**Area vacuum gripper for carton-handling robots**

**Who and why**
- Integrators buy it from our dealers for palletising cells with mixed cartons. Dealers stock one tool, so it must suit different adapters, and customers service it themselves.
- 300 a year.

**What it must carry**
- 21 kg on a tight, flat top, at -60 kPa with a safety factor of 3.
- 12 kg, same factor, on corrugated board that leaks 180 L/min over the whole gripping face at -60 kPa.
- 9 kg, same factor, when the carton covers only half of the face.
- 8 kg on a tight top at 5 m/s² in any horizontal direction, centre of mass 200 mm below the carton's top, factor 1.5. Heavier cartons may move slower.
- Carton tops bow by up to 8 mm.

**Limits**
- 150 × 320 mm in plan, 100 mm high, 4 kg.
- At most 300 L/min of free air at 6 bar.
- Below 80 dB(A) at 1 m.
- If the air fails, a tight carton under the whole face stays on for 10 s. The area beneath is guarded.
- Halls are full of cardboard dust.
- What touches the cartons wears, and is replaced piece by piece without tools.

**Must fit**
- Adapter plate on top: four M8 screws in two rows 91 mm apart. Spacing along each row varies from 40 to 200 mm.
- Supply: 6 bar, filtered to 5 micron, 12 mm hose, G1/4. Release air: 1 bar, G1/4. Both valves sit on the robot.
- G1/8 connection for a vacuum switch.
- No electrical cable to the tool.

**Cost**
- Works cost €450; tooling €12,000 in all.

**Our means**
- Turning and milling centres, saws, a laser cutter, sheet-metal and welding benches, printers, assembly and leak testing. Suppliers cast, forge, extrude, mould rubber and plastics, anodise and plate.

**Design reasoning**

**What a carton asks of the face**

The full payload sets the pull: 21 kg × 9.81 × 3 = 618 N at -60 kPa, so about 10,300 mm² of working area. The bowed tops and the half-covered face decide how to divide it.

A foam mat seals well on flat board, but it wears as one sheet and is glued on, while the customer must replace worn pieces singly and by hand. So I take bellows cups. Eight cups of about 60 mm in two rows would fit the plan and give the pull, but a carton edge that runs across the tool then costs two cups of eight. With 18 cups of 40 mm, in three rows of six, it costs three of 18. The pitches are 44.5 mm across and 45 mm along.

Each cup works on an effective radius of 13.8 mm, the middle of its wall at the waist: π × 13.8² × 0.06 = 36 N, or 646 N in all. One fold gives about 12 mm of travel before it stacks against a shoulder inside, enough for the 8 mm bow.

Sideways acceleration tilts the load. Across the tool only the two outer rows resist, and their worst cup takes M / (12 × 0.0445 m). At 5 m/s² with a 0.2 m lever, each kilogram costs that cup 1.87 N, plus 0.55 N of weight. With 24 N allowed (36 / 1.5), that is just under 10 kg. Along the tool the tilt costs only 1.06 N per kilogram. On the worst diagonal a corner cup takes √(1.87² + 1.06²) = 2.15 N, which leaves just under 9 kg. The outer rows therefore sit as wide as the body lets them.

**Bare cups must not empty the vacuum**

A fixed 1 mm restrictor in each cup would limit a bare cup to about 7 L/min, but board that leaks 10 L/min a cup would starve behind it. I put a 7 mm steel ball in an 8.3 mm bore in each cup's stem. I estimate that it lifts at about 25 L/min; it then rises 2.4 mm and shuts a 3.5 mm seat. A covered cup draws less and stays open. A 1 mm bypass evens out the pressure across a shut ball. A strainer with 0.25 mm mesh stops the coarse dust and carries the ball.

The price is a rule for the robot: land first, then start suction, because a lifted ball stays up for that pick.

**Making the vacuum at the wrist**

A generator at the robot's base would need a thick hose along the arm. Shutting nine balls takes at least 225 L/min, and the leaks come on top; I want several times that in free air. At 850 L/min, a 12 mm hose would run at 125 m/s. The ejector goes into the tool, where it needs only supply air.

A single-stage ejector draws roughly the volume of air that it uses, so even the full 300 L/min would leave only 75 over those 225. I choose three stages. Four 1.0 mm drive throats pass about 60 L/min each at 6 bar, 240 in all. Bores of 3.0, 4.0 and 6.5 mm follow. I estimate 850 L/min in free air, 70 at -60 kPa and -75 kPa shut off, all still to be tested.

Why four chains? Jet length goes with bore. One chain for the same flow would double from 94 to about 188 mm, and with the 87.5 mm ahead of it would outgrow a 247 mm body. Four lie side by side in a housing 100 × 20 × 182 mm.

The nozzles of a chain are turned and pressed together, 8.54 mm spigots in 8.5 mm sockets, so the shoulders set the jet gaps. The drive nozzle is brass, for its fine throat; the others are aluminium 6061-T6. The thinnest section, between the intake windows, is about 12 mm². At 2 kN that is 167 MPa, against a yield strength of at least 240 MPa, so 2 kN is the press limit.

Each stage draws through rubber flaps. The later stages shut as the vacuum deepens, and all shut when the air fails. They also hold the carton after a normal stop, so release needs a pulse of blow-off air.

Each pair of chains exhausts through a 36 × 60 mm chamber with two foam pads standing in line with the jets. The exhaust leaves through the end cap.

**A shell that is also the manifold**

The body must hold vacuum, carry 18 stems and take the adapter. Milled from solid, 130 × 50 × 247 mm of aluminium weighs 4.3 kg, of which 1.3 kg stays. A welded box has long seams to leak. At 74 m a year an extrusion die is worth pricing against the €12,000 for tooling, and the die gives the slots, chamber and screw holes at once. Three ribs thicken the floor from 4 to 9 mm and take the stems' G1/4 threads directly, with no separate cup plate. The die and the cup mould are the only large tools; the rest is cut from bar and sheet. The material is 6063-T6, clear anodised.

Two top slots 91 mm apart hold four sliding M8 nuts of steel C45. At 15 N m a screw pulls about 9.4 kN. The nut bears on 209 mm² of slot lip, so 45 MPa, and the adapter backs the lip from above. Both nuts lie wholly in the slot at any spacing from 24 to 223 mm.

The caps are milled from 6061-T6, 19 mm thick. A 3 mm spigot pilots each in the body, and a 2 mm nitrile gasket lies in a 1.6 mm recess, so the rim seats on metal. Steps at the top let the nuts slide in; the heads of the G1/8 plugs then keep them there. Supply enters the exhaust cap, blow-off the plain cap. The air line to the vacuum switch belongs on the plain cap, whose G1/8 threads have 11 mm of full thread. The exhaust cap's have 7.7 mm, since exhaust passages run close beneath.

**Assembly and service**

The stems go into the upturned body on O-rings, then balls and strainers. The finished ejector is screwed to the exhaust cap and tried for leaks at 6 bar before it goes in. It slides over the ribs with 1.5 mm to spare; its plate screws hang in the channels between them. Four cap screws release it again. With the ejector's rear cover off, an M5 screw in a drive nozzle draws out its chain. The plain cap, nuts and plugs follow. The cups go on last, wetted and pushed over a 15 mm bead, and peel off by hand.

There are no cables, only the two air hoses and the switch's line.

**Against the brief**

- 21 kg on a tight top: not shown yet. For a centred load I calculate 646 N against 618 N. That is under 5% to spare on an estimated effective radius, so the pull of a cup and its grip on the stem are to be tested. If the pull falls short, the cup's waist must grow before the mould is ordered.
- 12 kg on leaky board: to be tested. I expect about -45 kPa, which gives 16 kg.
- 9 kg on half of the face: missed if the carton covers half of the width. Its edge then runs down the middle row, and the six cups left hold 7.3 kg at most. Before release the tool needs four rows of six smaller cups with the same pull and bypass leak in all, a body about 10 mm wider, and plate screws sunk clear of the ribs. Twelve cups then stay under the carton and hold 9.1 kg if the ejector keeps -50 kPa, which is to be tested; I order neither the die nor the cup mould until then. The model still has the three rows of six cups, the 130 mm body and plate screws that are not sunk. Over half of the length it is to be tested: nine cups at -60 kPa hold 11 kg if the carton is centred under them, but nine bypasses leak 63 L/min of the 70 available. With all cups bare I expect only -40 kPa.
- 8 kg at 5 m/s²: met by calculation against tilting, just under 9 kg on the worst diagonal; the lips' sideways grip is to be tested. The full 21 kg allows only 1.5 m/s² across, 2.7 along and 1.3 on the worst diagonal, and leaky board less again.
- 8 mm bow: about 12 mm of travel, to be tested.
- Size: met, 130 × 285 × 90 mm without the hose fittings.
- Mass: met. I aimed at 3.0 kg; the pieces add up to about 3.4 kg, of 4 kg allowed. What the wider body and six further cups add is to be worked out before release.
- Air: 240 L/min calculated, within 300; to be confirmed on the bench. The deep vacuum needs the full 6 bar.
- Noise: to be tested.
- Air failure: to be tested. I expect about a minute on a tight carton under all cups, 3 s with one cup bare, and under a second on porous board. The guarded area stays necessary.
- Dust: strainers in all 18 stems; how soon they clog is to be tested.
- Replacing worn pieces: met, each cup comes off by hand.
- Adapter, ports and no cable: met, if the adapter plate stays within the 247 mm body. The ports open upward in the caps, so a longer plate would cover them; the integrators have yet to be asked how long theirs are.
- Cost: not costed. The single die, the single cup mould and the bar-cut parts serve it; the six further cups, with their stems, balls and strainers, add to it. It must be worked out before the die and the mould are ordered.

design.py (build123d, millimetres) builds the pieces and their assembly, and ends with product, the parts list, where each made piece names the folder of its shop programs. Its other words: bodies: what moves as one, the first standing still; joins: how the copies of a body hold; joints: a tree, each at 0 in the pose drawn; after: joints that move first; holds_by: the pair that keeps a setting, or hand, or load; stops: copies that meet at the end of a range; springs: their two ends; order: each copy with the way it comes from, and how far; show: about six seconds of the product at work; stands: false if it is held, hung or bolted down; mounted: what a wall, door or bench holds; limbs: a latch, tab or flap that bends as part of its piece; carries: the load of its use; yearly: how many are made in a year; spec: the ratings, loads, sizes and flows of such a product; tools: tool points with their payload; tolerances: datums, sizes and fits that matter, by piece. Part 1 of 2:

FILE: design.py
"""Area vacuum gripper, 130 x 285, with 18 bellows cups and a built-in three-stage ejector."""
import math

from build123d import *


# ---- Over all
WIDTH, LENGTH, HEIGHT = 130, 285, 50
STAND = 40  # from the cups' lips to the body's underside
TOP_WIDTH, SHOULDER_Z = 121, 33  # the shoulders curve in from this height
CAP_T = 19
BODY_L = LENGTH - 2 * CAP_T
EDGE = 0.3  # broken edges
POINT = 0.5 / math.tan(math.radians(59))  # height of a drill's point over its diameter

# ---- Threads: major diameter, pitch, tap drill
M3, M5, M8 = (3, 0.5, 2.5), (5, 0.8, 4.2), (8, 1.25, 6.8)
G14, G18 = (13.157, 1.337, 11.8), (9.728, 0.907, 8.8)  # G1/4 and G1/8, ISO 228
CLEAR_M3, CLEAR_M5 = 3.4, 5.5
PORT_LEAD = 0.2  # mouth of a thread that an O-ring seals round

# ---- Body
WALL = 4
SLOT_X, SLOT_MOUTH, SLOT_W, SLOT_DEPTH, SLOT_LIP = 45.5, 10.5, 21, 7.5, 3
SIDE_Z, SIDE_MOUTH, SIDE_W, SIDE_DEPTH, SIDE_LIP = 22, 9, 14, 7, 2  # T-slot for sensors in each side
FLUTES_Z, FLUTE_R = (4, 7, 10), 0.6  # fine grooves along each side
ROOM_X, ROOM_TOP = 54.5, HEIGHT - SLOT_DEPTH - WALL  # vacuum chamber
RIB_W, RIB_H = 21, 9  # a rib on the floor for each row of cups
LAND_W, LAND_STOCK = 22, 1  # the die leaves a land under each rib, which is faced off with the stems' seats
SCREW_X, SCREW_Z = 60, (6.5, 36.5)
SCREWS = [(side * SCREW_X, z) for side in (-1, 1) for z in SCREW_Z]
CAP_SCREW_L, BODY_TAP = 25, 15

# ---- Cups and stems
CUP_PITCH = 44.5  # across
CUPS_A_ROW, ROW_PITCH = 6, 45  # along
CUPS = [(i * CUP_PITCH, (k - (CUPS_A_ROW - 1) / 2) * ROW_PITCH) for k in range(CUPS_A_ROW) for i in (-1, 0, 1)]
HEX_AF, HEX_H, HEX_FACE = 22, 7, 20
CUP_H, LIP_R = STAND - HEX_H, 20
STROKE = 12  # of the bellows: there the folds lie on the shoulder inside the cup
SHOULDER_H = STROKE + 4.5  # over the stacked folds
NIPPLE_D, NIPPLE_L, BEAD_D, BEAD_L, BEAD_LAND = 13, 7, 15, 6, 0.5  # the bead's ramp is 17 degrees
NECK_R = NIPPLE_D / 2 - 0.3  # the neck is stretched over the nipple
NIPPLE_TIP = NECK_R - 0.4
CUP_OUTSIDE = [(LIP_R, 0, 0), (LIP_R, 1.3, 0.5), (18.4, 2.4, 0.5), (18.2, 4.2, 1.5), (13.8, 8, 1), (19.8, 11, 0.8), (19.8, 15, 2),
               (13.5, 19, 1.5), (12.5, 28, 1), (10, 28, 0.5), (10, CUP_H, 0.5)]  # radius, height, blend
CUP_INSIDE = [(NECK_R, CUP_H, 0.5), (NECK_R, CUP_H - NIPPLE_L, 0), (8.5, CUP_H - NIPPLE_L, 0.5), (9, SHOULDER_H, 1), (14, SHOULDER_H, 2), (18, 14, 1),
              (18, 11.9, 0.6), (10.9, 8.4, 2.6), (16.6, 3.4, 1), (17, 1.7, 1), (19.2, 0, 0)]
RELIEF_D, RELIEF_L = 11.2, 2.5  # run-out of the stem's thread
CORD, SQUEEZED = 1.5, 1.2  # all O-rings, free and fitted
GROOVE_W, GROOVE_LAND = 2, 1  # their grooves, and the wall between a groove and the opening that it seals
STEM_RING, STEM_SEAT_D = 14, 17.4  # the seat's wall centres the ring
BALL_D, VALVE_D, VALVE_Z, SEAT_D = 7, 8.3, 4.5, 3.5  # check valve in each stem: the gap round the ball sets its closing flow
BYPASS_D, BYPASS_R = 1, 3.1  # evens out the pressure over a shut valve
STRAINER_D, STRAINER_BAND, STRAINER_SEAT = 9, 2.5, 3  # only this band is pressed, at the stem's mouth
SPLINES, SPLINE_D, SPLINE_ROOT, SPLINE_LAND = 12, STRAINER_D + 0.09, 8.6, 0.05  # the band's 90 degree ribs bite into the seat
FLANGE_D, FLANGE_T, FLANGE_BEVEL = 12, 1, 0.5  # the strainer stops on its flange, and is levered out by two blades under the bevel
BASKET_D, STRAINER_Z = 6.5, -3  # the ball rests on the basket's end
SEAT_Z = VALVE_Z + (VALVE_D - SEAT_D) * POINT
BALL_Z = STRAINER_Z + BALL_D / 2
BALL_LIFT = SEAT_Z - math.sqrt(BALL_D**2 - SEAT_D**2) / 2 - BALL_Z

# ---- Caps
STEP_IN, STEP_OUT, STEP_Z = 34.5, 57, 41.5
NOTCH_W, NOTCH_DEPTH = 10, 7
PORT_Y, PORT_MOUTH = 9, 0.4
PORT_TAP, PORT_DEPTH = 18, 29
PLUG_X, PLUG_H = (STEP_IN + STEP_OUT) / 2, 3.5
BLACK_PLUG_D, BRIGHT_PLUG_D, PLUG_KEY = 14.5, 14, 5
PLUG_L, PLUG_RING = 6, 9.5
# G1/8 ports: depth of the bottoming tap, whose lead is 1.5 pitches, and of the hole
GAUGE_PORT = (12.5, 14.5)  # plain cap: 11 of full thread, for ISO 1179 studs (8) and EN 837 gauges (10)
SHORT_PORT = (9.1, 10.5)  # exhaust cap, just over the exhausts: 7.7, for a plug, or an 8 mm stud on its 1 mm DIN 7603 ring
SENSE_X, SENSE_Z, SENSE_D = 48.5, 20, 3  # from each G1/8 port to the vacuum chamber
SENSE_WAY_W, SENSE_WAY_DEPTH = 4, 1.5  # leads that hole out past the ejector
POCKET_X, POCKET_DEPTH, AXIS_Z = 27.5, 5, HEIGHT / 2
EXHAUST_D, CHAIN_PITCH = 12, 21
CHAINS = [side * POCKET_X + k * CHAIN_PITCH / 2 for side in (-1, 1) for k in (-1, 1)]
SUPPLY_D = 6  # from the G1/4 port to the inner face
PLAY = 0.4  # round the spigot and round the gaskets
SPIGOT_H, SPIGOT_R, SPIGOT_LEAD = 3, 6, 2  # pilots the cap in the body, and lifts the ejector off the ribs
SENSE_DOWN, SENSE_IN = STEP_Z - SENSE_Z + 2, CAP_T + SPIGOT_H - PORT_Y + 2
GASKET_T, RECESS_DEPTH = 2, 1.6
GASKET_BAND, GASKET_CUT_W, GASKET_CUT_R = 4.4, 17, 2  # over each rib the gasket is cut back to this band, which leaves it room to bulge
RECESS_X, RECESS_RIM, RECESS_TOP, CORNER_R = 63.2, 1.2, 42.6, 3.5

# ---- Sliding nuts, M8 for the robot's adapter. As high as an ISO 4032 nut: drawn up tight, the tongue stays 0.4 under the top face
NUT_L, NUT_W, NUT_H, NUT_TONGUE, NUT_FOOT, NUT_MOUTH = 24, 20, 6.8, 10, 4.2, 0.2

# ---- Ejector, from the cap's spigot inward
EJECTOR_W, EJECTOR_H, EJECTOR_L = 100, 20, 182
EJECTOR_Y = CAP_T + SPIGOT_H
GALLERY_D = 8  # supply air, drilled from both ends
SILENCER_Y, SILENCER_W, SILENCER_L, SILENCER_R, SILENCER_DEPTH = 23, 36, 60, 6.5, 17.5  # a chamber for each pair of chains
SILENCERS = [(side * POCKET_X, SILENCER_Y + SILENCER_L / 2) for side in (-1, 1)]
FOAM_T, FOAM_WAY = 20, 11  # two foam pads in each stand in the line of the jets, and leave a way between them
BORE_D, BORE_DRILL, BORE_LEAD, SHOULDER_Y, REAMED_Y = 12, 11.8, 0.5, 87.5, 100
OUTLET_D, OUTLET_Y = 9, SILENCER_Y + SILENCER_L - 3  # from each shoulder into the silencer
BORE_STEP, STEP_R = 0.8, 6  # the bores widen rearward, so that each fitted O-ring clears the chambers that it passes
SEATS = [round(BORE_D + k * BORE_STEP, 1) for k in range(4)]
CHAMBERS = [(117, 130), (139, 151), (160, 171)]  # third, second and first stage
STEPS_Y = [near - 0.2 for near, _ in CHAMBERS]  # where the lead-in to each smaller seat begins
CHAMBER_W, CHAMBER_DEPTH, WEB = 27, 14, CHAMBERS[1][0] - CHAMBERS[0][1]
DOWEL_D, DOWEL_L, DOWEL_IN = 3, 10, 5
DOWEL_DRILL, DOWEL_SEAT, DOWEL_HOLE = 2.8, DOWEL_D - 0.02, 3.2  # tight in the housing, free in the cap
DOWEL_ROOM = DOWEL_L - DOWEL_IN + 1
DOWELS = [(side * 7, -7) for side in (-1, 1)]
EJECTOR_TAP, M3_TAP = 10, 7.5

# ---- O-rings in the ejector's joints, which all seat metal on metal: bore, and the groove's outer wall as width, length and corner
SUPPLY_RING, MOUTH_RING, EXHAUST_RING, SILENCER_RING = PLUG_RING, 16, 28, 60
SUPPLY_GROOVE, MOUTH_GROOVE = ((bore + 2 * CORD, bore + 2 * CORD, bore / 2 + CORD) for bore in (SUPPLY_RING, MOUTH_RING))
GROOVE_OUT = GROOVE_LAND + GROOVE_W
EXHAUST_GROOVE = (CHAIN_PITCH + EXHAUST_D + 2 * GROOVE_OUT, EXHAUST_D + 2 * GROOVE_OUT, EXHAUST_D / 2 + GROOVE_OUT)
SILENCER_ROOM = (SILENCER_W, SILENCER_L, SILENCER_R)
SILENCER_GROOVE = (SILENCER_W + 2 * GROOVE_OUT, SILENCER_L + 2 * GROOVE_OUT, SILENCER_R + GROOVE_OUT)

# ---- Valve plate and flaps
PLATE_Y, PLATE_L, PLATE_T, PLATE_LEAD = 11, 170, 4.5, 1
SHEET_T, SHEET_SCATTER, SHEET_FITTED = 1, 0.1, 0.75  # calendered diaphragm sheet, 50 Shore A: free, plus or minus, and clamped
PAD_D, PAD_HOLE = 5, 5.4  # pads round the M3 screws seat on the housing, and set that squeeze
PADS_Y = [near - WEB / 2 for near, _ in CHAMBERS]
FLAP_BAY_Y = PADS_Y[0] - 18  # from here rearward the plate is lowered for the sheets
PADS = [(x, y) for x in (-POCKET_X, POCKET_X) for y in PADS_Y]
PLATE_SCREWS = [(x, y + end * (SILENCER_L / 2 + 6.5)) for x, y in SILENCERS for end in (-1, 1)] + PADS
FLAP_SHEET_W, FLAP_W, FLAP_SLIT, FLAP_LIFT = 33, 23, 1.5, 15
FLAP_SHEET_L = CHAMBERS[-1][1] + WEB / 2 - PADS_Y[0]
FLAPS = [(near + FLAP_SLIT, far - FLAP_SLIT) for near, far in CHAMBERS]  # root and tip
VOID_X, VOID_L = 9, 8  # room for the rubber between the chambers to bulge
GRID_W, GRID_PITCH, GRID_LAP = 4, 7, 1.5  # the slots under each flap
GRID_X = [x + k * GRID_PITCH for x in (-POCKET_X, POCKET_X) for k in (-1, 0, 1)]
GRID = [((root + tip) / 2, tip - root - 2 * GRID_LAP) for root, tip in FLAPS]  # middle and length

# ---- Distributor
DISTRIBUTOR_H, DISTRIBUTOR_T = 25, 9.5
SKID = EJECTOR_H / 2 + PLATE_T  # its underside is level with the valve plate's: both slide in on the body's ribs
SKID_LEAD, SKID_ANGLE = 2, 30
FEED_D, FEED_DEPTH = 5, 6.5  # a hole for the gallery, and one for each chain
CROSS_Z, CROSS_L, CROSS_TAP, CROSS_PLUG_L = 5.2, 48.5, 7.5, 6  # joins them; drilled from both ends, and plugged
REAR_SCREWS = [(x, side * 7) for x in (-POCKET_X, POCKET_X) for side in (-1, 1)]

# ---- Nozzles, each from its upstream end; four are pressed together into one chain
COLLAR_PLAY, SOCKET_D, WINDOW_D, WAIST_D = 0.2, 8.5, 5, 11
WINDOW_BACK, WAIST_L, BELL = 3.2, 6, 0.8  # windows before the socket's floor, the waist round them, the 60 degree mouth
GROOVE_BACK = 3
DRIVE = dict(seat=SEATS[3], ring=11.5, socket=0, collar=9, nose=9.5, nose_d=5.5, tip_d=2.8, bore=1, exit=1.4, flare=2.3)
SECOND = dict(seat=SEATS[2], ring=11, socket=11, collar=20, nose=9.5, nose_d=5.5, tip_d=4.4, bore=3, exit=3.2, flare=3.5)
THIRD = dict(seat=SEATS[1], ring=10, socket=12, collar=21, nose=10.5, nose_d=7, tip_d=6, bore=4, exit=4.8, flare=8)
DIFFUSER = dict(seat=SEATS[0], ring=9.5, socket=14, collar=28, nose=16, nose_d=10.7, tip_d=10.3, bore=6.5, exit=8.5, flare=16)
TIP_L = 2
PLUG_IN_D, PLUG_IN_L, PLUG_IN_LEAD = SOCKET_D + 0.04, 4.5, 0.8  # h7 in the next nozzle's H7 socket: 0.01 to 0.04 tight
THROAT_L, PULLER_TAP = 0.5, 6  # an M5 cap screw, turned into the drive nozzle's inlet, draws the chain out
THROAT_Z = DRIVE["collar"] + DRIVE["nose"] - DRIVE["flare"] - THROAT_L
INLET_DEPTH = THROAT_Z - (M5[2] - DRIVE["bore"]) / 2 * math.sqrt(3)  # Laval nozzle: a 60 degree cone to the throat, and 10 degrees from it
DIFFUSER_Y = SHOULDER_Y + DIFFUSER["collar"] + DIFFUSER["nose"]
THIRD_Y = DIFFUSER_Y + THIRD["collar"]
SECOND_Y = THIRD_Y + SECOND["collar"]
DRIVE_Y = SECOND_Y + DRIVE["collar"]  # 0.5 short of the rear face: the supply air holds the chain on its shoulder

UP, DOWN = (Align.CENTER, Align.CENTER, Align.MIN), (Align.CENTER, Align.CENTER, Align.MAX)
ON_BASE = (Align.CENTER, Align.MIN)


def facing(way, points):
    return [Plane(origin=point, z_dir=way) for point in points]


def across(y):
    """The plane across the body at y: x as it is, and z upward."""
    return Plane.XZ.offset(-y)


def hole(places, d, depth, point=False, mouth=0):
    """A hole under each place, flat or with a drill's point, with a 45 degree mouth."""
    with Locations(*places):
        Cylinder(d / 2, depth, align=DOWN, mode=Mode.SUBTRACT)
        if mouth:
            Cone(d / 2, d / 2 + mouth, mouth, align=DOWN, mode=Mode.SUBTRACT)
        if point:
            with Locations((0, 0, -depth)):
                Cone(0, d / 2, d * POINT, align=DOWN, mode=Mode.SUBTRACT)


def tap_drill_depth(thread, depth):
    return depth + 2 * thread[1]


def tapped(places, thread, depth):
    hole(places, thread[2], tap_drill_depth(thread, depth), point=True)
    hole(places, thread[0], depth, mouth=EDGE)


def oblong(size, inset=0):
    """A circle, a slot or a rounded rectangle, from its width, length and corner."""
    w, h, r = size
    with BuildSketch() as shape:
        if w == h == 2 * r:
            Circle(r - inset)
        elif h == 2 * r:
            SlotOverall(w - 2 * inset, h - 2 * inset)
        else:
            RectangleRounded(w - 2 * inset, h - 2 * inset, r - inset)
    return shape.sketch


def face_grooves(face, spots, size):
    """An O-ring groove round each spot of an outer face."""
    with BuildSketch(face) as grooves:
        with Locations(*spots):
            add(oblong(size))
            add(oblong(size, GROOVE_W), mode=Mode.SUBTRACT)
    extrude(grooves.sketch, SQUEEZED, both=True, mode=Mode.SUBTRACT)


def half_section(points):
    """A closed outline of (radius, height) or (radius, height, blend), to be revolved about z."""
    with BuildSketch() as section:
        with BuildLine():
            Polyline(*[point[:2] for point in points], close=True)
        make_face()
        for r, z, blend in [point for point in points if len(point) == 3 and point[2]]:
            fillet(section.vertices().sort_by_distance((r, z, 0))[0], blend)
    return Plane.XZ * section.sketch


def outline():
    """The section that body and caps share."""
    with BuildSketch() as section:
        with BuildLine():
            Polyline((0, 0), (WIDTH / 2, 0), (WIDTH / 2, SHOULDER_Z))
            TangentArc((WIDTH / 2, SHOULDER_Z), (TOP_WIDTH / 2, HEIGHT), tangent=(0, 1))
            Line((TOP_WIDTH / 2, HEIGHT), (0, HEIGHT))
            mirror(about=Plane.YZ)
        make_face()
    return section.sketch


def body_section():
    """What the extrusion die gives, less the lands."""
    bay = SLOT_X - SLOT_W / 2 - WALL
    with BuildSketch() as room:
        with Locations((0, RIB_H)):
            Rectangle(2 * ROOM_X, ROOM_TOP - RIB_H, align=ON_BASE)
            Rectangle(2 * bay, HEIGHT - WALL - RIB_H, align=ON_BASE)
        with Locations((-CUP_PITCH / 2, WALL), (CUP_PITCH / 2, WALL)):
            Rectangle(CUP_PITCH - RIB_W, RIB_H, align=ON_BASE)
        fillet(room.vertices(), 2)
    with BuildSketch() as section:
        add(outline())
        for side in (-1, 1):
            with Locations((side * SLOT_X, HEIGHT - SLOT_DEPTH)):
                Rectangle(SLOT_W, SLOT_DEPTH - SLOT_LIP, align=ON_BASE, mode=Mode.SUBTRACT)
                Rectangle(SLOT_MOUTH, SLOT_DEPTH, align=ON_BASE, mode=Mode.SUBTRACT)
            with Locations((side * (WIDTH - SIDE_DEPTH - SIDE_LIP) / 2, SIDE_Z)):
                Rectangle(SIDE_DEPTH - SIDE_LIP, SIDE_W, mode=Mode.SUBTRACT)
            with Locations((side * WIDTH / 2, SIDE_Z)):
                Rectangle(2 * SIDE_DEPTH, SIDE_MOUTH, mode=Mode.SUBTRACT)
        fillet([v for v in section.vertices() if abs(v.X) > 1 and abs(v.Y - SHOULDER_Z) > 0.1], 0.4)
        with Locations(*[(side * WIDTH / 2, z) for side in (-1, 1) for z in FLUTES_Z]):
            Circle(FLUTE_R, mode=Mode.SUBTRACT)
        with Locations(*SCREWS):
            Circle(M5[2] / 2, mode=Mode.SUBTRACT)
        add(room.sketch, mode=Mode.SUBTRACT)
    return section.sketch


def make_body():
    with BuildPart() as body:
        extrude(Plane.XZ * body_section(), BODY_L / 2, both=True)
        for end in (-1, 1):
            hole(facing((0, end, 0), [(x, end * BODY_L / 2, z) for x, z in SCREWS]), M5[0], BODY_TAP, mouth=EDGE)
        # A G1/4 thread for each stem, with a seat for its O-ring
        hole(facing((0, 0, -1), [(x, y, 0) for x, y in CUPS]), STEM_SEAT_D, SQUEEZED)
        hole(facing((0, 0, -1), [(x, y, SQUEEZED) for x, y in CUPS]), G14[0], RIB_H - SQUEEZED, mouth=PORT_LEAD)
    return body.part


def spigot_outline(grow=0):
    with BuildSketch() as spigot:
        with Locations((0, (RIB_H + ROOM_TOP) / 2)):
            RectangleRounded(2 * (ROOM_X - PLAY + grow), ROOM_TOP - RIB_H - 2 * (PLAY - grow), SPIGOT_R + grow)
    return spigot.sketch


def recess_outline(shrink=0):
    with BuildSketch() as recess:
        with Locations((0, RECESS_RIM + shrink)):
            RectangleRounded(2 * (RECESS_X - shrink), RECESS_TOP - RECESS_RIM - 2 * shrink, CORNER_R - shrink, align=ON_BASE)
            Rectangle(2 * (STEP_IN - shrink), HEIGHT - 2 * (RECESS_RIM + shrink), align=ON_BASE)
    return recess.sketch


def corner_notches(width):
    """Slots from the four screws out through the sides."""
    with BuildSketch() as notches:
        with Locations(*[(x + math.copysign(NOTCH_W / 2, x), z) for x, z in SCREWS]):
            SlotCenterToCenter(NOTCH_W, width)
    return notches.sketch


def stepped_outline():
    """The steps let the nuts slide in before the plugs are fitted."""
    with BuildSketch() as section:
        add(outline())
        with Locations((-PLUG_X, STEP_Z), (PLUG_X, STEP_Z)):
            Rectangle(STEP_OUT - STEP_IN, HEIGHT, align=ON_BASE, mode=Mode.SUBTRACT)
    return section.sketch


def cap_blank(plug_tap, plug_depth):
    """What both caps share. The outer face lies at y = 0."""
    with BuildPart() as cap:
        extrude(across(0) * stepped_outline(), CAP_T, dir=(0, 1, 0))
        extrude(across(0) * corner_notches(NOTCH_W), NOTCH_DEPTH, dir=(0, 1, 0), mode=Mode.SUBTRACT)
        chamfer(cap.faces().sort_by(Axis.Y)[0].edges(), EDGE)
        # The gasket lies in a recess, so that the rim seats on the body
        extrude(across(CAP_T) * recess_outline(), RECESS_DEPTH, dir=(0, -1, 0), mode=Mode.SUBTRACT)
        extrude(across(CAP_T - RECESS_DEPTH) * spigot_outline(), RECESS_DEPTH + SPIGOT_H, dir=(0, 1, 0))
        chamfer(cap.faces().sort_by(Axis.Y)[-1].edges(), SPIGOT_LEAD)
        hole(facing((0, 1, 0), [(x, CAP_T, z) for x, z in SCREWS]), CLEAR_M5, CAP_T)
        # G1/4 air port, and its way to the inner face
        port = facing((0, 0, 1), [(0, PORT_Y, HEIGHT)])
        hole(port, G14[2], PORT_DEPTH, point=True)
        hole(port, G14[0], PORT_TAP, mouth=PORT_MOUTH)
        hole(facing((0, 1, 0), [(0, EJECTOR_Y, AXIS_Z)]), SUPPLY_D, EJECTOR_Y - PORT_Y)
        # G1/8 ports for a gauge or a vacuum switch
        for side in (-1, 1):
            plug = facing((0, 0, 1), [(side * PLUG_X, PORT_Y, STEP_Z)])
            hole(plug, G18[2], plug_depth)
            hole(plug, G18[0], plug_tap, mouth=PORT_LEAD)
            hole(facing((0, 0, 1), [(side * SENSE_X, PORT_Y, STEP_Z)]), SENSE_D, SENSE_DOWN, point=True)
            hole(facing((0, 1, 0), [(side * SENSE_X, EJECTOR_Y, SENSE_Z)]), SENSE_D, SENSE_IN, point=True)
    return cap.part


def make_plain_cap():
    return cap_blank(*GAUGE_PORT)


def make_exhaust_cap():
    with BuildPart() as cap:
        add(cap_blank(*SHORT_PORT))
        with BuildSketch(across(0)):
            with Locations((-POCKET_X, AXIS_Z), (POCKET_X, AXIS_Z)):
                SlotCenterToCenter(CHAIN_PITCH, EXHAUST_D)
        extrude(amount=-POCKET_DEPTH, mode=Mode.SUBTRACT)
        chamfer([e for wire in cap.faces().sort_by(Axis.Y)[0].inner_wires() for e in wire.edges()], EDGE)
        hole(facing((0, -1, 0), [(x, 0, AXIS_Z) for x in CHAINS]), EXHAUST_D, EJECTOR_Y)
        hole(facing((0, -1, 0), [(side * POCKET_X, 0, AXIS_Z) for side in (-1, 1)]), CLEAR_M5, EJECTOR_Y)
        hole(facing((0, 1, 0), [(x, EJECTOR_Y, AXIS_Z + z) for x, z in DOWELS]), DOWEL_HOLE, DOWEL_ROOM, point=True, mouth=EDGE)
        with BuildSketch(across(EJECTOR_Y)):
            with Locations(*[(side * (SENSE_X + ROOM_X) / 2, SENSE_Z) for side in (-1, 1)]):
                SlotCenterToCenter(ROOM_X - SENSE_X, SENSE_WAY_W)
        extrude(amount=SENSE_WAY_DEPTH, mode=Mode.SUBTRACT)
        # An O-ring round the supply, and one round each pair of exhausts with its screw
        face_grooves(across(EJECTOR_Y), [(0, AXIS_Z)], SUPPLY_GROOVE)
        face_grooves(across(EJECTOR_Y), [(-POCKET_X, AXIS_Z), (POCKET_X, AXIS_Z)], EXHAUST_GROOVE)
    return cap.part


def make_cap_gasket():
    relief = CLEAR_M5 + 0.5
    with BuildPart() as gasket:
        with BuildSketch() as sheet:
            add(recess_outline(PLAY))
            with Locations(*[(x + math.copysign(NOTCH_W - relief / 2, x), z + math.copysign(NOTCH_W - relief / 2, z - AXIS_Z)) for x, z in SCREWS]):
                RectangleRounded(2 * NOTCH_W, 2 * NOTCH_W, relief / 2, mode=Mode.SUBTRACT)
            add(spigot_outline(0.2), mode=Mode.SUBTRACT)
            with Locations(*[(i * CUP_PITCH, RECESS_RIM + PLAY + GASKET_BAND) for i in (-1, 0, 1)]):
                RectangleRounded(GASKET_CUT_W, RIB_H, GASKET_CUT_R, align=ON_BASE, mode=Mode.SUBTRACT)
        extrude(amount=GASKET_T)
    return gasket.part


def make_sliding_nut():
    with BuildPart() as nut:
        Box(NUT_W, NUT_L, NUT_FOOT, align=UP)
        Box(NUT_TONGUE, NUT_L, NUT_H, align=UP)
        hole(facing((0, 0, 1), [(0, 0, NUT_H)]), M8[0], NUT_H, mouth=NUT_MOUTH)
    return nut.part


def make_suction_cup():
    with BuildPart() as cup:
        revolve(half_section(CUP_OUTSIDE + CUP_INSIDE), Axis.Z)
    return cup.part


STEM_END = -HEX_H - NIPPLE_L - BEAD_L
HEX_CORNER = HEX_AF / math.sqrt(3)
HEX_BEVEL = (HEX_CORNER - HEX_FACE / 2) * math.tan(math.radians(20))
THREAD_LEAD = (G14[0] - RELIEF_D) / 2


def make_cup_stem():
    """G1/4 male, 9 long; z = 0 is the face that seats on the body."""
    bead = -HEX_H - NIPPLE_L
    with BuildPart() as stem:
        revolve(half_section([
            (0, STEM_END), (NIPPLE_TIP, STEM_END), (BEAD_D / 2, bead - BEAD_LAND), (BEAD_D / 2, bead), (NIPPLE_D / 2, bead), (NIPPLE_D / 2, -HEX_H),
            (HEX_FACE / 2, -HEX_H), (HEX_CORNER, HEX_BEVEL - HEX_H), (HEX_CORNER, -HEX_BEVEL), (HEX_FACE / 2, 0), (RELIEF_D / 2, 0), (RELIEF_D / 2, RELIEF_L),
            (G14[0] / 2, RELIEF_L), (G14[0] / 2, RIB_H - THREAD_LEAD), (RELIEF_D / 2, RIB_H), (0, RIB_H)]), Axis.Z)
        with BuildSketch():
            RegularPolygon(HEX_AF / 2, 6, major_radius=False)
        extrude(amount=-STEM_END, both=True, mode=Mode.INTERSECT)
        mouth = facing((0, 0, -1), [(0, 0, STEM_END)])
        hole(mouth, STRAINER_D, STRAINER_SEAT, mouth=EDGE)
        hole(mouth, VALVE_D, VALVE_Z - STEM_END, point=True)
        hole(mouth, SEAT_D, RIB_H - STEM_END)
        hole(facing((0, 0, 1), [(BYPASS_R, 0, RIB_H)]), BYPASS_D, RIB_H - VALVE_Z)
    return stem.part


def chain_bore():
    """The stepped bore of one nozzle chain, along y: a 30 degree lead-in at its mouth and a rounded one at each step."""
    run = math.sqrt(STEP_R**2 - (STEP_R - BORE_STEP / 2) ** 2)
    with BuildPart() as bore:
        with BuildSketch():
            with BuildLine():
                here = (BORE_D / 2, REAMED_Y)
                Polyline((SEATS[-1] / 2, EJECTOR_L - BORE_LEAD * math.sqrt(3)), (SEATS[-1] / 2 + BORE_LEAD, EJECTOR_L), (0, EJECTOR_L), (0, SHOULDER_Y),
                         (BORE_DRILL / 2, SHOULDER_Y), (BORE_DRILL / 2, REAMED_Y), here)
                for small, large, y in zip(SEATS, SEATS[1:], STEPS_Y):
                    Line(here, (small / 2, y - run))
                    here = (large / 2, y)
                    TangentArc(here, (small / 2, y - run), tangent=(0, -1))
                Line(here, (SEATS[-1] / 2, EJECTOR_L - BORE_LEAD * math.sqrt(3)))
            make_face()
        revolve(axis=Axis.Y)
    return bore.part


def make_ejector_housing():
    """y = 0 seats on the cap; the nozzle chains lie at z = 0 and blow toward it."""
    front = lambda spots: facing((0, -1, 0), [(x, 0, z) for x, z in spots])
    rear = lambda spots: facing((0, 1, 0), [(x, EJECTOR_L, z) for x, z in spots])
    chains, bore, underside = [(x, 0) for x in CHAINS], chain_bore(), Plane.XY.offset(-EJECTOR_H / 2)
    with BuildPart() as housing:
        with Locations((0, EJECTOR_L / 2, 0)):
            Box(EJECTOR_W, EJECTOR_L, EJECTOR_H)
        hole(rear([(0, 0)]), GALLERY_D, EJECTOR_L)
        with Locations(*chains):
            add(bore, mode=Mode.SUBTRACT)
        hole(rear(chains), OUTLET_D, EJECTOR_L - OUTLET_Y)
        hole(front(chains), EXHAUST_D, SILENCER_Y + SILENCER_R)
        tapped(front([(-POCKET_X, 0), (POCKET_X, 0)]), M5, EJECTOR_TAP)
        hole(front(DOWELS), DOWEL_DRILL, DOWEL_IN + 1, point=True)
        hole(front(DOWELS), DOWEL_SEAT, DOWEL_IN, mouth=EDGE)
        tapped(rear(REAR_SCREWS), M3, M3_TAP)
        # Three stage chambers and a silencer chamber for each pair of chains, open downward
        with BuildSketch(underside):
            for near, far in CHAMBERS:
                with Locations((-POCKET_X, near), (POCKET_X, near)):
                    RectangleRounded(CHAMBER_W, far - near, CORNER_R, align=ON_BASE)
        extrude(amount=CHAMBER_DEPTH, mode=Mode.SUBTRACT)
        with BuildSketch(underside):
            with Locations(*SILENCERS):
                RectangleRounded(*SILENCER_ROOM)
        extrude(amount=SILENCER_DEPTH, mode=Mode.SUBTRACT)
        tapped(facing((0, 0, -1), [(x, y, -EJECTOR_H / 2) for x, y in PLATE_SCREWS]), M3, M3_TAP)
    return housing.part


def make_silencer():
    """Open-cell polyurethane foam along one side of the chamber. Its 45 degree ends turn the jet into the way between two pads."""
    thick = (SILENCER_W - FOAM_WAY) / 2
    with BuildPart() as pad:
        with BuildSketch():
            RectangleRounded(*SILENCER_ROOM)
            with Locations(((SILENCER_W - thick) / 2, 0)):
                Trapezoid(SILENCER_L, thick, 45, rotation=90, mode=Mode.INTERSECT)
        extrude(amount=FOAM_T)
    return pad.part


def make_distributor():
    """Its cross hole takes the air from the gallery to the four drive nozzles; z = 0 is the sealing face."""
    chains = [(x, 0) for x in CHAINS]
    with BuildPart() as distributor:
        with BuildSketch(Plane.YZ):
            Polygon((-SKID, 0), (-SKID, SKID_LEAD / math.tan(math.radians(SKID_ANGLE)) - DISTRIBUTOR_T), (SKID_LEAD - SKID, -DISTRIBUTOR_T),
                    (DISTRIBUTOR_H - SKID, -DISTRIBUTOR_T), (DISTRIBUTOR_H - SKID, 0), align=None)
        extrude(amount=EJECTOR_W / 2, both=True)
        face_grooves(Plane.XY, [(0, 0)], SUPPLY_GROOVE)
        face_grooves(Plane.XY, chains, MOUTH_GROOVE)
        hole([(0, 0), *chains], FEED_D, FEED_DEPTH, point=True)
        for side in (-1, 1):
            end = facing((side, 0, 0), [(side * EJECTOR_W / 2, 0, -CROSS_Z)])
            hole(end, M5[2], CROSS_L, point=True)
            hole(end, M5[0], CROSS_TAP, mouth=EDGE)
        hole(REAR_SCREWS, CLEAR_M3, DISTRIBUTOR_T)
    return distributor.part


def make_flap_sheet():
    """A gasket with three tongues cut in it: the non-return valves of the three stages. It fits the pads either side up, and one way round."""
    with BuildPart() as flaps:
        with BuildSketch():
            with Locations((0, PADS_Y[0])):
                RectangleRounded(FLAP_SHEET_W, FLAP_SHEET_L, CORNER_R, align=ON_BASE)
            with Locations(*[(x, y) for x in (-VOID_X, VOID_X) for y in PADS_Y[1:]]):
                SlotOverall(VOID_L, PAD_D, mode=Mode.SUBTRACT)
            for root, tip in FLAPS:
                with BuildSketch(mode=Mode.SUBTRACT) as slit:
                    with Locations((0, root)):
                        Rectangle(FLAP_W + 2 * FLAP_SLIT, tip - root + FLAP_SLIT, align=ON_BASE)
                        Rectangle(FLAP_W, tip - root, align=ON_BASE, mode=Mode.SUBTRACT)
                    rows = slit.vertices().group_by(Axis.Y)
                    fillet(rows[2], CORNER_R)
                    fillet(slit.vertices().filter_by_position(Axis.Y, tip - 0.01, tip + 0.01), CORNER_R - FLAP_SLIT)
                    fillet(slit.vertices().group_by(Axis.Y)[0], 0.5)
            with Locations(*[(0, y) for y in PADS_Y]):
                Circle(PAD_HOLE / 2, mode=Mode.SUBTRACT)
        extrude(amount=SHEET_T)
    return flaps.part


def make_valve_plate():
    """z = 0 seats on the housing. It shuts the silencer chambers, and the bars between its slots carry the flaps against the vacuum."""
    with BuildPart() as plate:
        with BuildSketch():
            with Locations((0, PLATE_Y)):
                Rectangle(EJECTOR_W, PLATE_L, align=ON_BASE)
        extrude(amount=-PLATE_T)
        chamfer(plate.edges().group_by(Axis.Y)[-1].sort_by(Axis.Z)[0], PLATE_LEAD)
        with BuildSketch():
            with Locations((0, FLAP_BAY_Y)):
                Rectangle(EJECTOR_W, PLATE_L, align=ON_BASE)
            with Locations(*PADS):
                Circle(PAD_D / 2, mode=Mode.SUBTRACT)
        extrude(amount=-SHEET_FITTED, mode=Mode.SUBTRACT)
        with BuildSketch():
            for y, length in GRID:
                with Locations(*[(x, y) for x in GRID_X]):
                    SlotOverall(length, GRID_W, rotation=90)
        extrude(amount=-PLATE_T, mode=Mode.SUBTRACT)
        face_grooves(Plane.XY, SILENCERS, SILENCER_GROOVE)
        hole(PLATE_SCREWS, CLEAR_M3, PLATE_T)
    return plate.part


def nozzle_outside(n):
    """From the upstream end to the tip, without groove and waist."""
    r, shoulder, end = (n["seat"] - COLLAR_PLAY) / 2, n["collar"], n["collar"] + n["nose"]
    collar = [(r - EDGE, 0), (r, EDGE), (r, shoulder - EDGE), (r - EDGE, shoulder)]
    root = shoulder if n is DIFFUSER else shoulder + PLUG_IN_L
    spigot = [] if n is DIFFUSER else [(PLUG_IN_D / 2, shoulder), (PLUG_IN_D / 2, root - PLUG_IN_LEAD), (PLUG_IN_D / 2 - EDGE, root)]
    return collar + spigot + [(n["nose_d"] / 2, root), (n["nose_d"] / 2, end - TIP_L), (n["tip_d"] / 2, end)]


def nozzle(n):
    """Air runs along +z. Each nozzle's socket butts on the collar before it, which sets the gap between their bores."""
    end, socket = n["collar"] + n["nose"], n["socket"]
    if socket:
        inside = [(n["exit"] / 2, end), (n["bore"] / 2, end - n["flare"]), (n["bore"] / 2, socket + BELL * math.sqrt(3)), (n["bore"] / 2 + BELL, socket),
                  (SOCKET_D / 2, socket), (SOCKET_D / 2, EDGE), (SOCKET_D / 2 + EDGE, 0)]
    else:
        inside = [(n["exit"] / 2, end), (n["bore"] / 2, end - n["flare"]), (n["bore"] / 2, THROAT_Z), (M5[2] / 2, INLET_DEPTH), (M5[2] / 2, 0)]
    with BuildPart() as part:
        revolve(half_section(nozzle_outside(n) + inside), Axis.Z)
        for d, middle, width in [(n["seat"] - 2 * SQUEEZED, n["collar"] - GROOVE_BACK, GROOVE_W)] + [(WAIST_D, socket - WINDOW_BACK, WAIST_L)] * bool(socket):
            with BuildSketch(Plane.XY.offset(middle)):
                Circle(BORE_D)
                Circle(d / 2, mode=Mode.SUBTRACT)
            extrude(amount=width / 2, both=True, mode=Mode.SUBTRACT)
        if socket:
            with Locations((0, 0, socket - WINDOW_BACK)):
                for turn in ((90, 0, 0), (0, 90, 0)):
                    Cylinder(WINDOW_D / 2, 2 * BORE_D, rotation=turn, mode=Mode.SUBTRACT)
        else:
            hole(facing((0, 0, -1), [(0, 0, 0)]), M5[0], PULLER_TAP, mouth=EDGE)
    return part.part


def make_drive_nozzle():
    return nozzle(DRIVE)


def make_second_nozzle():
    return nozzle(SECOND)


def make_third_nozzle():
    return nozzle(THIRD)


def make_diffuser():
    return nozzle(DIFFUSER)


# ---- Bought parts
def hex_socket(top, key, depth):
    with BuildSketch(Plane.XY.offset(top)) as socket:
        RegularPolygon(key / 2, 6, major_radius=False, rotation=30)
    extrude(socket.sketch, -depth, mode=Mode.SUBTRACT)
    with Locations((0, 0, top)):
        Cone(0.45 * key, 0.6 * key, 0.08 * key, align=DOWN, mode=Mode.SUBTRACT)


def cap_screw(d, length, head, key):
    """ISO 4762."""
    with BuildPart() as screw:
        revolve(half_section([(0, -length), (0.38 * d, -length), (d / 2, 0.12 * d - length), (d / 2, 0), (head / 2, 0), (head / 2, 0.9 * d), (head / 2 - 0.08 * d, d), (0, d)]), Axis.Z)
        hex_socket(d, key, 0.55 * d)
    return screw.part


def make_cap_screw():
    return cap_screw(M5[0], CAP_SCREW_L, 8.5, 4)


def make_distributor_screw():
    return cap_screw(M3[0], 16, 5.5, 2.5)


def make_plate_screw():
    return cap_screw(M3[0], 10, 5.5, 2.5)


def make_cross_plug():
    """ISO 4026."""
    r = M5[0] / 2
    with BuildPart() as screw:
        revolve(half_section([(0, -CROSS_PLUG_L), (r - 0.6, -CROSS_PLUG_L), (r, 0.6 - CROSS_PLUG_L), (r, 0), (0, 0)]), Axis.Z)
        hex_socket(0, 2.5, 2.3)
    return screw.part


def plug(head, blend):
    """G1/8, with room for an O-ring under the head."""
    with BuildPart() as part:
        revolve(half_section([(0, -PLUG_L), (G18[2] / 2 - 0.2, -PLUG_L), (G18[0] / 2, 0.7 - PLUG_L), (G18[0] / 2, 0), (PLUG_RING / 2, 0), (PLUG_RING / 2, SQUEEZED),
                              (PLUG_RING / 2 + 1.9, SQUEEZED), (PLUG_RING / 2 + 1.9, 0), (head / 2, 0), (head / 2, PLUG_H, blend), (0, PLUG_H)]), Axis.Z)
        hex_socket(PLUG_H, PLUG_KEY, 5)
    return part.part


def make_black_plug():
    return plug(BLACK_PLUG_D, 0.5)


def make_bright_plug():
    return plug(BRIGHT_PLUG_D, 0.9)


def o_ring(bore):
    with BuildPart() as ring:
        Torus((bore + CORD) / 2, CORD / 2)
    return ring.part


def make_stem_seal():
    return o_ring(STEM_RING)


def make_drive_nozzle_seal():
    return o_ring(DRIVE["ring"])


def make_second_nozzle_seal():
    return o_ring(SECOND["ring"])


def make_third_nozzle_seal():
    return o_ring(THIRD["ring"])


def make_diffuser_seal():
    return o_ring(DIFFUSER["ring"])


def make_plug_seal():
    return o_ring(PLUG_RING)


def make_supply_seal():
    return o_ring(SUPPLY_RING)


def make_mouth_seal():
    return o_ring(MOUTH_RING)


def laid_ring(groove):
    """An O-ring as it lies along the outer wall of an oblong groove."""
    line = oblong(groove, CORD / 2).wire()
    with BuildPart() as ring:
        with BuildSketch(Plane(line @ 0, z_dir=line % 0)):
            Circle(CORD / 2)
        sweep(path=line)
    return ring.part


def make_exhaust_seal():
    return laid_ring(EXHAUST_GROOVE)


def make_silencer_seal():
    return laid_ring(SILENCER_GROOVE)


def make_check_ball():
    with BuildPart() as ball:
        Sphere(BALL_D / 2)
    return ball.part


def make_strainer():
    """z = 0 is the flange's face."""
    band, basket, height, wall = SPLINE_D / 2, BASKET_D / 2, STRAINER_Z - STEM_END, 0.3
    with BuildPart() as strainer:
        revolve(half_section([(basket - wall, -FLANGE_T), (FLANGE_D / 2, -FLANGE_T), (FLANGE_D / 2, -FLANGE_BEVEL), (FLANGE_D / 2 - FLANGE_BEVEL, 0),
                              (band, 0), (band, STRAINER_BAND - 0.2), (band - 0.2, STRAINER_BAND),
                              (basket, STRAINER_BAND), (basket, height), (0, height), (0, height - wall), (basket - wall, height - wall)]), Axis.Z)
        with BuildSketch():
            Circle(FLANGE_D / 2)
            Circle(SPLINE_ROOT / 2, mode=Mode.SUBTRACT)
            with PolarLocations(band + SPLINE_LAND / 2 - 1, SPLINES):
                RegularPolygon(1, 4, mode=Mode.SUBTRACT)
        extrude(amount=STRAINER_BAND, mode=Mode.SUBTRACT)
        for side in (Plane.XZ, Plane.YZ):  # the mesh
            with BuildSketch(side):
                with Locations((0, (STRAINER_BAND + height) / 2)):
                    SlotOverall(height - STRAINER_BAND - 2, 3.6, rotation=90)
            extrude(amount=BASKET_D, both=True, mode=Mode.SUBTRACT)
    return strainer.part


def make_dowel():
    with BuildPart() as dowel:
        Cylinder(DOWEL_D / 2, DOWEL_L, align=UP)
        chamfer(dowel.edges().filter_by(GeomType.CIRCLE), 0.3)
    return dowel.part


# ---- Places
BODY_AT = Location((0, LENGTH / 2, STAND))
NEAR_CAP, FAR_CAP = Location((0, 0, STAND)), Location((0, LENGTH, STAND), (0, 0, 180))
EJECTOR_AT = NEAR_CAP * Location((0, EJECTOR_Y, AXIS_Z))
OUTWARD, UPSIDE_DOWN = (90, 0, 0), (180, 0, 0)  # turn z toward -y and -z
STEMS = [BODY_AT * Location((x, y, 0)) for x, y in CUPS]
NUTS = [(side * SLOT_X, CAP_T + (k + 0.5) * NUT_L, STAND + HEIGHT - SLOT_DEPTH) for side in (-1, 1) for k in (0, 1)]
PLUGS = [Location((side * PLUG_X, PORT_Y, STEP_Z)) for side in (-1, 1)]
UNDERSIDE = EJECTOR_AT * Location((0, 0, -EJECTOR_H / 2))
REAR = EJECTOR_AT * Location((0, EJECTOR_L, 0), OUTWARD)


def in_chains(y):
    return [EJECTOR_AT * Location((x, y, 0), OUTWARD) for x in CHAINS]

if __name__ == "__main__":
    gasket, nut, screw, cup, stem = make_cap_gasket(), make_sliding_nut(), make_cap_screw(), make_suction_cup(), make_cup_stem()
    black_plug, bright_plug, plug_seal, stem_seal = make_black_plug(), make_bright_plug(), make_plug_seal(), make_stem_seal()
    ball, strainer, silencer, dowel, flap_sheet = make_check_ball(), make_strainer(), make_silencer(), make_dowel(), make_flap_sheet()
    drive, second, third, diffuser = make_drive_nozzle(), make_second_nozzle(), make_third_nozzle(), make_diffuser()
    drive_seal, second_seal, third_seal, diffuser_seal = make_drive_nozzle_seal(), make_second_nozzle_seal(), make_third_nozzle_seal(), make_diffuser_seal()
    rear_screw, plate_screw, cross_plug = make_distributor_screw(), make_plate_screw(), make_cross_plug()
    supply_seal, mouth_seal, exhaust_seal, silencer_seal = make_supply_seal(), make_mouth_seal(), make_exhaust_seal(), make_silencer_seal()
    assembly = Compound(children=[
        BODY_AT * make_body(),  # Body-1
        NEAR_CAP * make_exhaust_cap(),  # Exhaust cap-1
        FAR_CAP * make_plain_cap(),  # Plain cap-1
        *[cap * Location((0, CAP_T + (GASKET_T - RECESS_DEPTH) / 2, 0), OUTWARD) * gasket for cap in (NEAR_CAP, FAR_CAP)],  # Cap gasket
        *[cap * Location((x, NOTCH_DEPTH, z), OUTWARD) * screw for cap in (NEAR_CAP, FAR_CAP) for x, z in SCREWS],  # Cap screw
        *[NEAR_CAP * Location((x, POCKET_DEPTH, AXIS_Z), OUTWARD) * screw for x in (-POCKET_X, POCKET_X)],  # Cap screw
        *[NEAR_CAP * place * black_plug for place in PLUGS],  # Black plug
        *[FAR_CAP * place * bright_plug for place in PLUGS],  # Bright plug
        *[cap * place * Location((0, 0, SQUEEZED / 2)) * plug_seal for cap in (NEAR_CAP, FAR_CAP) for place in PLUGS],  # Plug seal
        *[Location(place) * nut for place in NUTS],  # Sliding nut
        *[place * stem for place in STEMS],  # Cup stem
        *[place * Location((0, 0, SQUEEZED / 2)) * stem_seal for place in STEMS],  # Stem seal
        *[place * Location((0, 0, BALL_Z)) * ball for place in STEMS],  # Check ball
        *[place * Location((0, 0, STEM_END)) * strainer for place in STEMS],  # Strainer
        *[place * Location((0, 0, -STAND)) * cup for place in STEMS],  # Suction cup
        EJECTOR_AT * make_ejector_housing(),  # Ejector housing-1
        *[EJECTOR_AT * Location((0, y, 0), OUTWARD) * supply_seal for y in (-SQUEEZED / 2, EJECTOR_L + SQUEEZED / 2)],  # Supply seal
        *[EJECTOR_AT * Location((x, -SQUEEZED / 2, 0), OUTWARD) * exhaust_seal for x in (-POCKET_X, POCKET_X)],  # Exhaust seal
        *[EJECTOR_AT * Location((x, DOWEL_IN, z), OUTWARD) * dowel for x, z in DOWELS],  # Dowel
        *[UNDERSIDE * Location((x, y, (SILENCER_DEPTH - FOAM_T) / 2), (0, 0, turn)) * silencer for x, y in SILENCERS for turn in (180, 0)],  # Silencer
        *[UNDERSIDE * Location((x, y, -SQUEEZED / 2)) * silencer_seal for x, y in SILENCERS],  # Silencer seal
        *[place * diffuser for place in in_chains(DIFFUSER_Y)],  # Diffuser
        *[place * third for place in in_chains(THIRD_Y)],  # Third nozzle
        *[place * second for place in in_chains(SECOND_Y)],  # Second nozzle
        *[place * drive for place in in_chains(DRIVE_Y)],  # Drive nozzle
        *[place * diffuser_seal for place in in_chains(DIFFUSER_Y - DIFFUSER["collar"] + GROOVE_BACK)],  # Diffuser seal
        *[place * third_seal for place in in_chains(DIFFUSER_Y + GROOVE_BACK)],  # Third nozzle seal
        *[place * second_seal for place in in_chains(THIRD_Y + GROOVE_BACK)],  # Second nozzle seal
        *[place * drive_seal for place in in_chains(SECOND_Y + GROOVE_BACK)],  # Drive nozzle seal
        *[place * mouth_seal for place in in_chains(EJECTOR_L + SQUEEZED / 2)],  # Mouth seal
        REAR * make_distributor(),  # Distributor-1
        *[REAR * Location((side * EJECTOR_W / 2, 0, -CROSS_Z), (0, side * 90, 0)) * cross_plug for side in (-1, 1)],  # Cross plug, thread sealant
        *[REAR * Location((x, z, -DISTRIBUTOR_T), UPSIDE_DOWN) * rear_screw for x, z in REAR_SCREWS],  # Distributor screw, thread lock
        *[UNDERSIDE * Location((x, 0, -SHEET_FITTED)) * flap_sheet for x in (-POCKET_X, POCKET_X)],  # Flap sheet
        UNDERSIDE * make_valve_plate(),  # Valve plate-1
        *[UNDERSIDE * Location((x, y, -PLATE_T), UPSIDE_DOWN) * plate_screw for x, y in PLATE_SCREWS],  # Plate screw, thread lock
    ])


def copies(name, last, first=1):
    return [f"{name}-{k}" for k in range(first, last + 1)]


def put(names, way, travel):
    return {"put": names, "from": way, "travel": travel}


def thread(kind, start, end, male=False):
    return {"male": male, "d": kind[0], "pitch": kind[1], "from": start, "to": end}


def cap_threads(plug_tap):
    return [thread(G14, [0, PORT_Y, HEIGHT], [0, PORT_Y, HEIGHT - PORT_TAP]), *[thread(G18, [x, PORT_Y, STEP_Z], [x, PORT_Y, STEP_Z - plug_tap]) for x in (-PLUG_X, PLUG_X)]]


def nozzle_fits(n):
    """The collar is the datum of the socket and the spigot, which line up the jets."""
    collar = [(n["seat"] - COLLAR_PLAY) / 2, 0, n["collar"] - 1]
    features = [{"at": collar, "size": "h9"}, {"at": [n["seat"] / 2 - SQUEEZED, 0, n["collar"] - GROOVE_BACK], "size": "h9"}]
    if n["socket"]:
        features.append({"at": [SOCKET_D / 2, 0, PLUG_IN_L / 2], "size": "H7", "position": 0.03})
    else:
        features.append({"at": [n["bore"] / 2, 0, THROAT_Z + THROAT_L / 2], "size": [0, 0.03]})
    if n is not DIFFUSER:
        features.append({"at": [PLUG_IN_D / 2, 0, n["collar"] + PLUG_IN_L / 2], "size": "h7", "position": 0.02})
    return {"general": "ISO 2768-fH", "datums": [[collar[0] - 2 * EDGE, 0, 0], collar], "features": features}


def on_cup(k, z):
    """A point on the axis of the k-th cup."""
    x, y = CUPS[k - 1]
    return [x, LENGTH / 2 + y, z]


def flaps(angle, *stages):
    return {f"{side} {stage} flap": angle for side in SIDES for stage in stages}


def pick(*covered):
    """One cycle, on a carton that covers these zones of cups."""
    lips = lambda share: {f"{zone} bellows": share * STROKE for zone in covered}
    bare_balls = lambda lift: {f"check valve {k}": lift for zone, cups in ZONES.items() if zone not in covered for k in cups}
    return [
        # The tool lands with the ejector off
        {"move": lips(0.5), "seconds": 0.6},
        # The ejector starts: all flaps open, and the draught shuts the valves of the bare cups only
        {"move": {**flaps(FLAP_LIFT, *STAGES), **bare_balls(BALL_LIFT)}, "seconds": 0.3},
        # As the vacuum deepens the later stages shut in turn, and the cups draw the carton up
        {"move": {**flaps(0, "third"), **lips(0.8)}, "seconds": 0.4},
        {"move": {**flaps(0, "second"), **lips(1)}, "seconds": 0.6},
        # Suction stops, and the blow-off frees the carton
        {"move": flaps(0, "first"), "seconds": 0.3},
        {"move": {**lips(0), **bare_balls(0)}, "seconds": 0.5},
    ]


COUNT = len(CUPS)
EACH_CUP = range(1, COUNT + 1)
ZONES = {"near": EACH_CUP[:12], "far": EACH_CUP[12:]}  # a short carton covers the near cups only
NOZZLES = ["Diffuser", "Third nozzle", "Second nozzle", "Drive nozzle"]
FRONT, BACK, ABOVE, BELOW = [0, -1, 0], [0, 1, 0], [0, 0, 1], [0, 0, -1]
NUT_BACK = CAP_T - PORT_Y - BLACK_PLUG_D / 2  # to the near plug
NUT_RUN = LENGTH - PORT_Y - BRIGHT_PLUG_D / 2 - CAP_T - 2 * NUT_L  # to the far plug
SIDES, STAGES = ("left", "right"), ("third", "second", "first")
BLUE, SILVER = "#1f55b8 anodised aluminium", "#c3c8ce anodised aluminium"
BODY_THREADS = [thread(G14, [x, y, SQUEEZED], [x, y, RIB_H]) for x, y in CUPS]
PLUG_THREAD = [thread(G18, [0, 0, 0], [0, 0, -PLUG_L], male=True)]
SUPPLY, BLOW_OFF = ([0, y, STAND + HEIGHT - 3] for y in (PORT_Y, LENGTH - PORT_Y))
EXHAUST, IN_CUP = [CHAINS[0], POCKET_DEPTH + 3, STAND + AXIS_Z], [0, LENGTH / 2 + ROW_PITCH / 2, 4]

# The tool has no electrics: its valves, a 5 micron filter and the vacuum switch sit on the robot.
# Supply: air at 6 bar into the exhaust cap's G1/4. Four 1 mm throats pass 240 L/min and reach about -75 kPa.
# They draw about 850 L/min in free air, 200 at -30 kPa and 70 at -60 kPa; the silencers hold back 2 kPa in free air, and 0.3 at work.
# The tool lands first, and only then is the ejector started, as with all weight-loaded check valves: a ball that has lifted stays up for that pick.
# A ball lifts at 25 L/min. A bare cup draws over 30 and shuts; a covered one stays open, and within 1 kPa of what the switch reads,
# for it draws 8 L/min at most on a tight face, 14 on board that leaks 20 L/min a cup at -60 kPa, and 19 on board that leaks 40.
# Each bare cup leaks 7 L/min through its bypass: -60 kPa holds with half of the cups bare, and -40 kPa with all.
# Stop circuit: the suction valve is normally open. If the air fails, all six flaps shut: a tight load that covers all cups stays on
# for a minute, one with a bare cup for 3 s, a porous carton for under a second, so the area beneath is guarded.
# Blow-off: a pulse of air into the plain cap's G1/4, from a valve that is otherwise shut, frees the load.
# A gauge or a vacuum switch takes the place of a G1/8 plug of the plain cap.
# Torques in N m: adapter's M8 15 (they may reach 7 under the top face), stems and M5 4, M3 1.1.
SUPPLY_BAR, BLOW_OFF_BAR, PEAK_VACUUM_BAR, WORKING_VACUUM_BAR, SAFETY = 6, 1, 0.75, 0.6, 3
WAIST_R = min(r for r, z, _ in CUP_OUTSIDE if z < CUP_H / 2)
HOLDING = COUNT * WORKING_VACUUM_BAR / 10 * math.pi * WAIST_R**2  # 36 N a cup
PAYLOAD = int(HOLDING / 9.81 / SAFETY)  # 21 kg, on a tight face; on board that leaks 5, 10 or 20 L/min a cup: 19, 16 or 11 kg
# Limits of motion, which leave a factor of 1.5 on the worst cup: the payload may be lifted at 9.8 m/s2, or tilt the tool with 6.5 N m
# about its length or 11.5 N m about its width. With the centre of mass 200 under the lips, that is 1.5 m/s2 across and 2.7 along;
# moves and stops at 5 m/s2 take 10 kg across and 14 kg along.

product = {
    "name": "Octopus area vacuum gripper 130 x 285 with bellows suction cups",
    "yearly": 300,
    "pieces": {
        "Body": {"folder": "body", "material": "aluminium 6063-T6", "finish": SILVER, "threads": BODY_THREADS},
        "Exhaust cap": {"folder": "exhaust_cap", "material": "aluminium 6061-T6", "finish": BLUE, "threads": cap_threads(SHORT_PORT[0])},
        "Plain cap": {"folder": "plain_cap", "material": "aluminium 6061-T6", "finish": BLUE, "threads": cap_threads(GAUGE_PORT[0])},
        "Cap gasket": {"folder": "cap_gasket", "material": "rubber NBR", "finish": "black rubber"},
        "Sliding nut": {"folder": "sliding_nut", "material": "steel C45", "finish": "blackened steel", "threads": [thread(M8, [0, 0, NUT_H], [0, 0, 0])]},
        "Suction cup": {"folder": "suction_cup", "material": "silicone", "finish": "#8e2a24 rubber"},
        "Cup stem": {"folder": "cup_stem", "material": "aluminium 6061-T6", "finish": SILVER, "threads": [thread(G14, [0, 0, RELIEF_L], [0, 0, RIB_H], male=True)]},
        "Ejector housing": {"folder": "ejector_housing", "material": "aluminium 6061-T6", "finish": "aluminium"},
        "Distributor": {"folder": "distributor", "material": "aluminium 6061-T6", "finish": "aluminium"},
        "Drive nozzle": {"folder": "drive_nozzle", "material": "brass C360", "finish": "brass"},
        "Second nozzle": {"folder": "second_nozzle", "material": "aluminium 6061-T6", "finish": "aluminium"},
        "Third nozzle": {"folder": "third_nozzle", "material": "aluminium 6061-T6", "finish": "aluminium"},
        "Diffuser": {"folder": "diffuser", "material": "aluminium 6061-T6", "finish": "aluminium"},
        "Valve plate": {"folder": "valve_plate", "material": "aluminium 6061-T6", "finish": "aluminium"},
        "Flap sheet": {"folder": "flap_sheet", "material": "rubber NBR", "finish": "black rubber"},
        "Silencer": {"folder": "silencer", "material": "foam", "finish": "dark grey foam"},
        "Cap screw": {"bought": "ISO4762 M5x25", "finish": "stainless steel"},
        "Distributor screw, thread lock": {"bought": "ISO4762 M3x16"},
        "Plate screw, thread lock": {"bought": "ISO4762 M3x10"},
        "Cross plug, thread sealant": {"bought": f"ISO4026 M5x{CROSS_PLUG_L}"},
        "Dowel": {"bought": "ISO2338 3x10"},
        "Black plug": {"bought": "hex socket plug G1/8, black", "material": "steel", "finish": "blackened steel", "grams": 6, "threads": PLUG_THREAD},
        "Bright plug": {"bought": "hex socket plug G1/8, stainless", "material": "stainless steel 304", "finish": "stainless steel", "grams": 6, "threads": PLUG_THREAD},
        "Plug seal": {"bought": f"ORING {PLUG_RING}x{CORD}", "material": "rubber NBR"},
        **{f"{name} seal": {"bought": f"ORING {n['ring']}x{CORD}", "material": "rubber NBR"} for name, n in zip(NOZZLES, (DIFFUSER, THIRD, SECOND, DRIVE))},
        "Stem seal": {"bought": f"ORING {STEM_RING}x{CORD}", "material": "rubber NBR"},
        "Supply seal": {"bought": f"ORING {SUPPLY_RING}x{CORD}", "material": "rubber NBR"},
        "Mouth seal": {"bought": f"ORING {MOUTH_RING}x{CORD}", "material": "rubber NBR"},
        "Exhaust seal": {"bought": f"O-ring {EXHAUST_RING} x {CORD}, laid oblong", "material": "rubber NBR", "finish": "black rubber", "grams": 0.2},
        "Silencer seal": {"bought": f"O-ring {SILENCER_RING} x {CORD}, laid oblong", "material": "rubber NBR", "finish": "black rubber", "grams": 0.4},
        "Check ball": {"bought": "BALL 7", "material": "stainless steel 304"},
        "Strainer": {"bought": "flanged basket strainer with a knurled band for a 9 mm bore, 17 long, mesh 0.25", "material": "stainless steel 304", "finish": "stainless steel", "grams": 1},
    },
    "bodies": {
        "frame": ["Body-1"],
        **{f"nut {k}": [f"Sliding nut-{k}"] for k in range(1, 5)},
        **{f"{zone} lips": [f"Suction cup-{k}" for k in cups] for zone, cups in ZONES.items()},
        **{f"ball {k}": [f"Check ball-{k}"] for k in EACH_CUP},
    },
    "joins": [
        *[[f"Strainer-{k}", f"Cup stem-{k}", "press"] for k in EACH_CUP],
        # The rubber neck is stretched over the stem's bead, and is peeled off by hand
        *[[f"Suction cup-{k}", f"Cup stem-{k}", "snap"] for k in EACH_CUP],
        *[[f"{spigot}-{k}", f"{socket}-{k}", "press"] for socket, spigot in zip(NOZZLES, NOZZLES[1:]) for k in range(1, 5)],
        # The friction of its squeezed O-rings grips a chain in its bore
        *[[f"{name} seal-{k}", seat, "press"] for name in NOZZLES for k in range(1, 5) for seat in (f"{name}-{k}", "Ejector housing-1")],
        *[[name, "Ejector housing-1", "press"] for name in copies("Dowel", 2)],
        *[[name, "Ejector housing-1", "glue"] for name in copies("Silencer", 4)],
    ],
    "joints": [
        # Each cup yields and tilts by itself; here the lips of a zone lie on one flat load and rise together
        *[{"name": f"{zone} bellows", "type": "slide", "on": "frame", "moves": f"{zone} lips", "at": on_cup(cups[1], 0), "axis": ABOVE, "range": [0, STROKE], "holds_by": "load"}
          for zone, cups in ZONES.items()],
        # The nuts lie loose until the M8 screws of the robot's adapter, which is no part of the tool, clamp them to the slot's lips
        *[{"name": f"{side} far nut", "type": "slide", "on": "frame", "moves": f"nut {2 * k + 2}", "at": NUTS[2 * k + 1], "axis": BACK, "range": [0, NUT_RUN], "holds_by": "hand"}
          for k, side in enumerate(SIDES)],
        *[{"name": f"{side} near nut", "type": "slide", "on": "frame", "moves": f"nut {2 * k + 1}", "at": NUTS[2 * k], "axis": BACK, "range": [-NUT_BACK, NUT_RUN], "holds_by": "hand",
           "after": {f"{side} far nut": NUT_RUN}} for k, side in enumerate(SIDES)],
        # On its seat a ball throttles the cup to the bypass, and is never meant to be tight
        *[{"name": f"check valve {k}", "type": "slide", "on": "frame", "moves": f"ball {k}", "at": on_cup(k, STAND + BALL_Z), "axis": ABOVE, "range": [0, BALL_LIFT], "holds_by": "load"}
          for k in EACH_CUP],
    ],
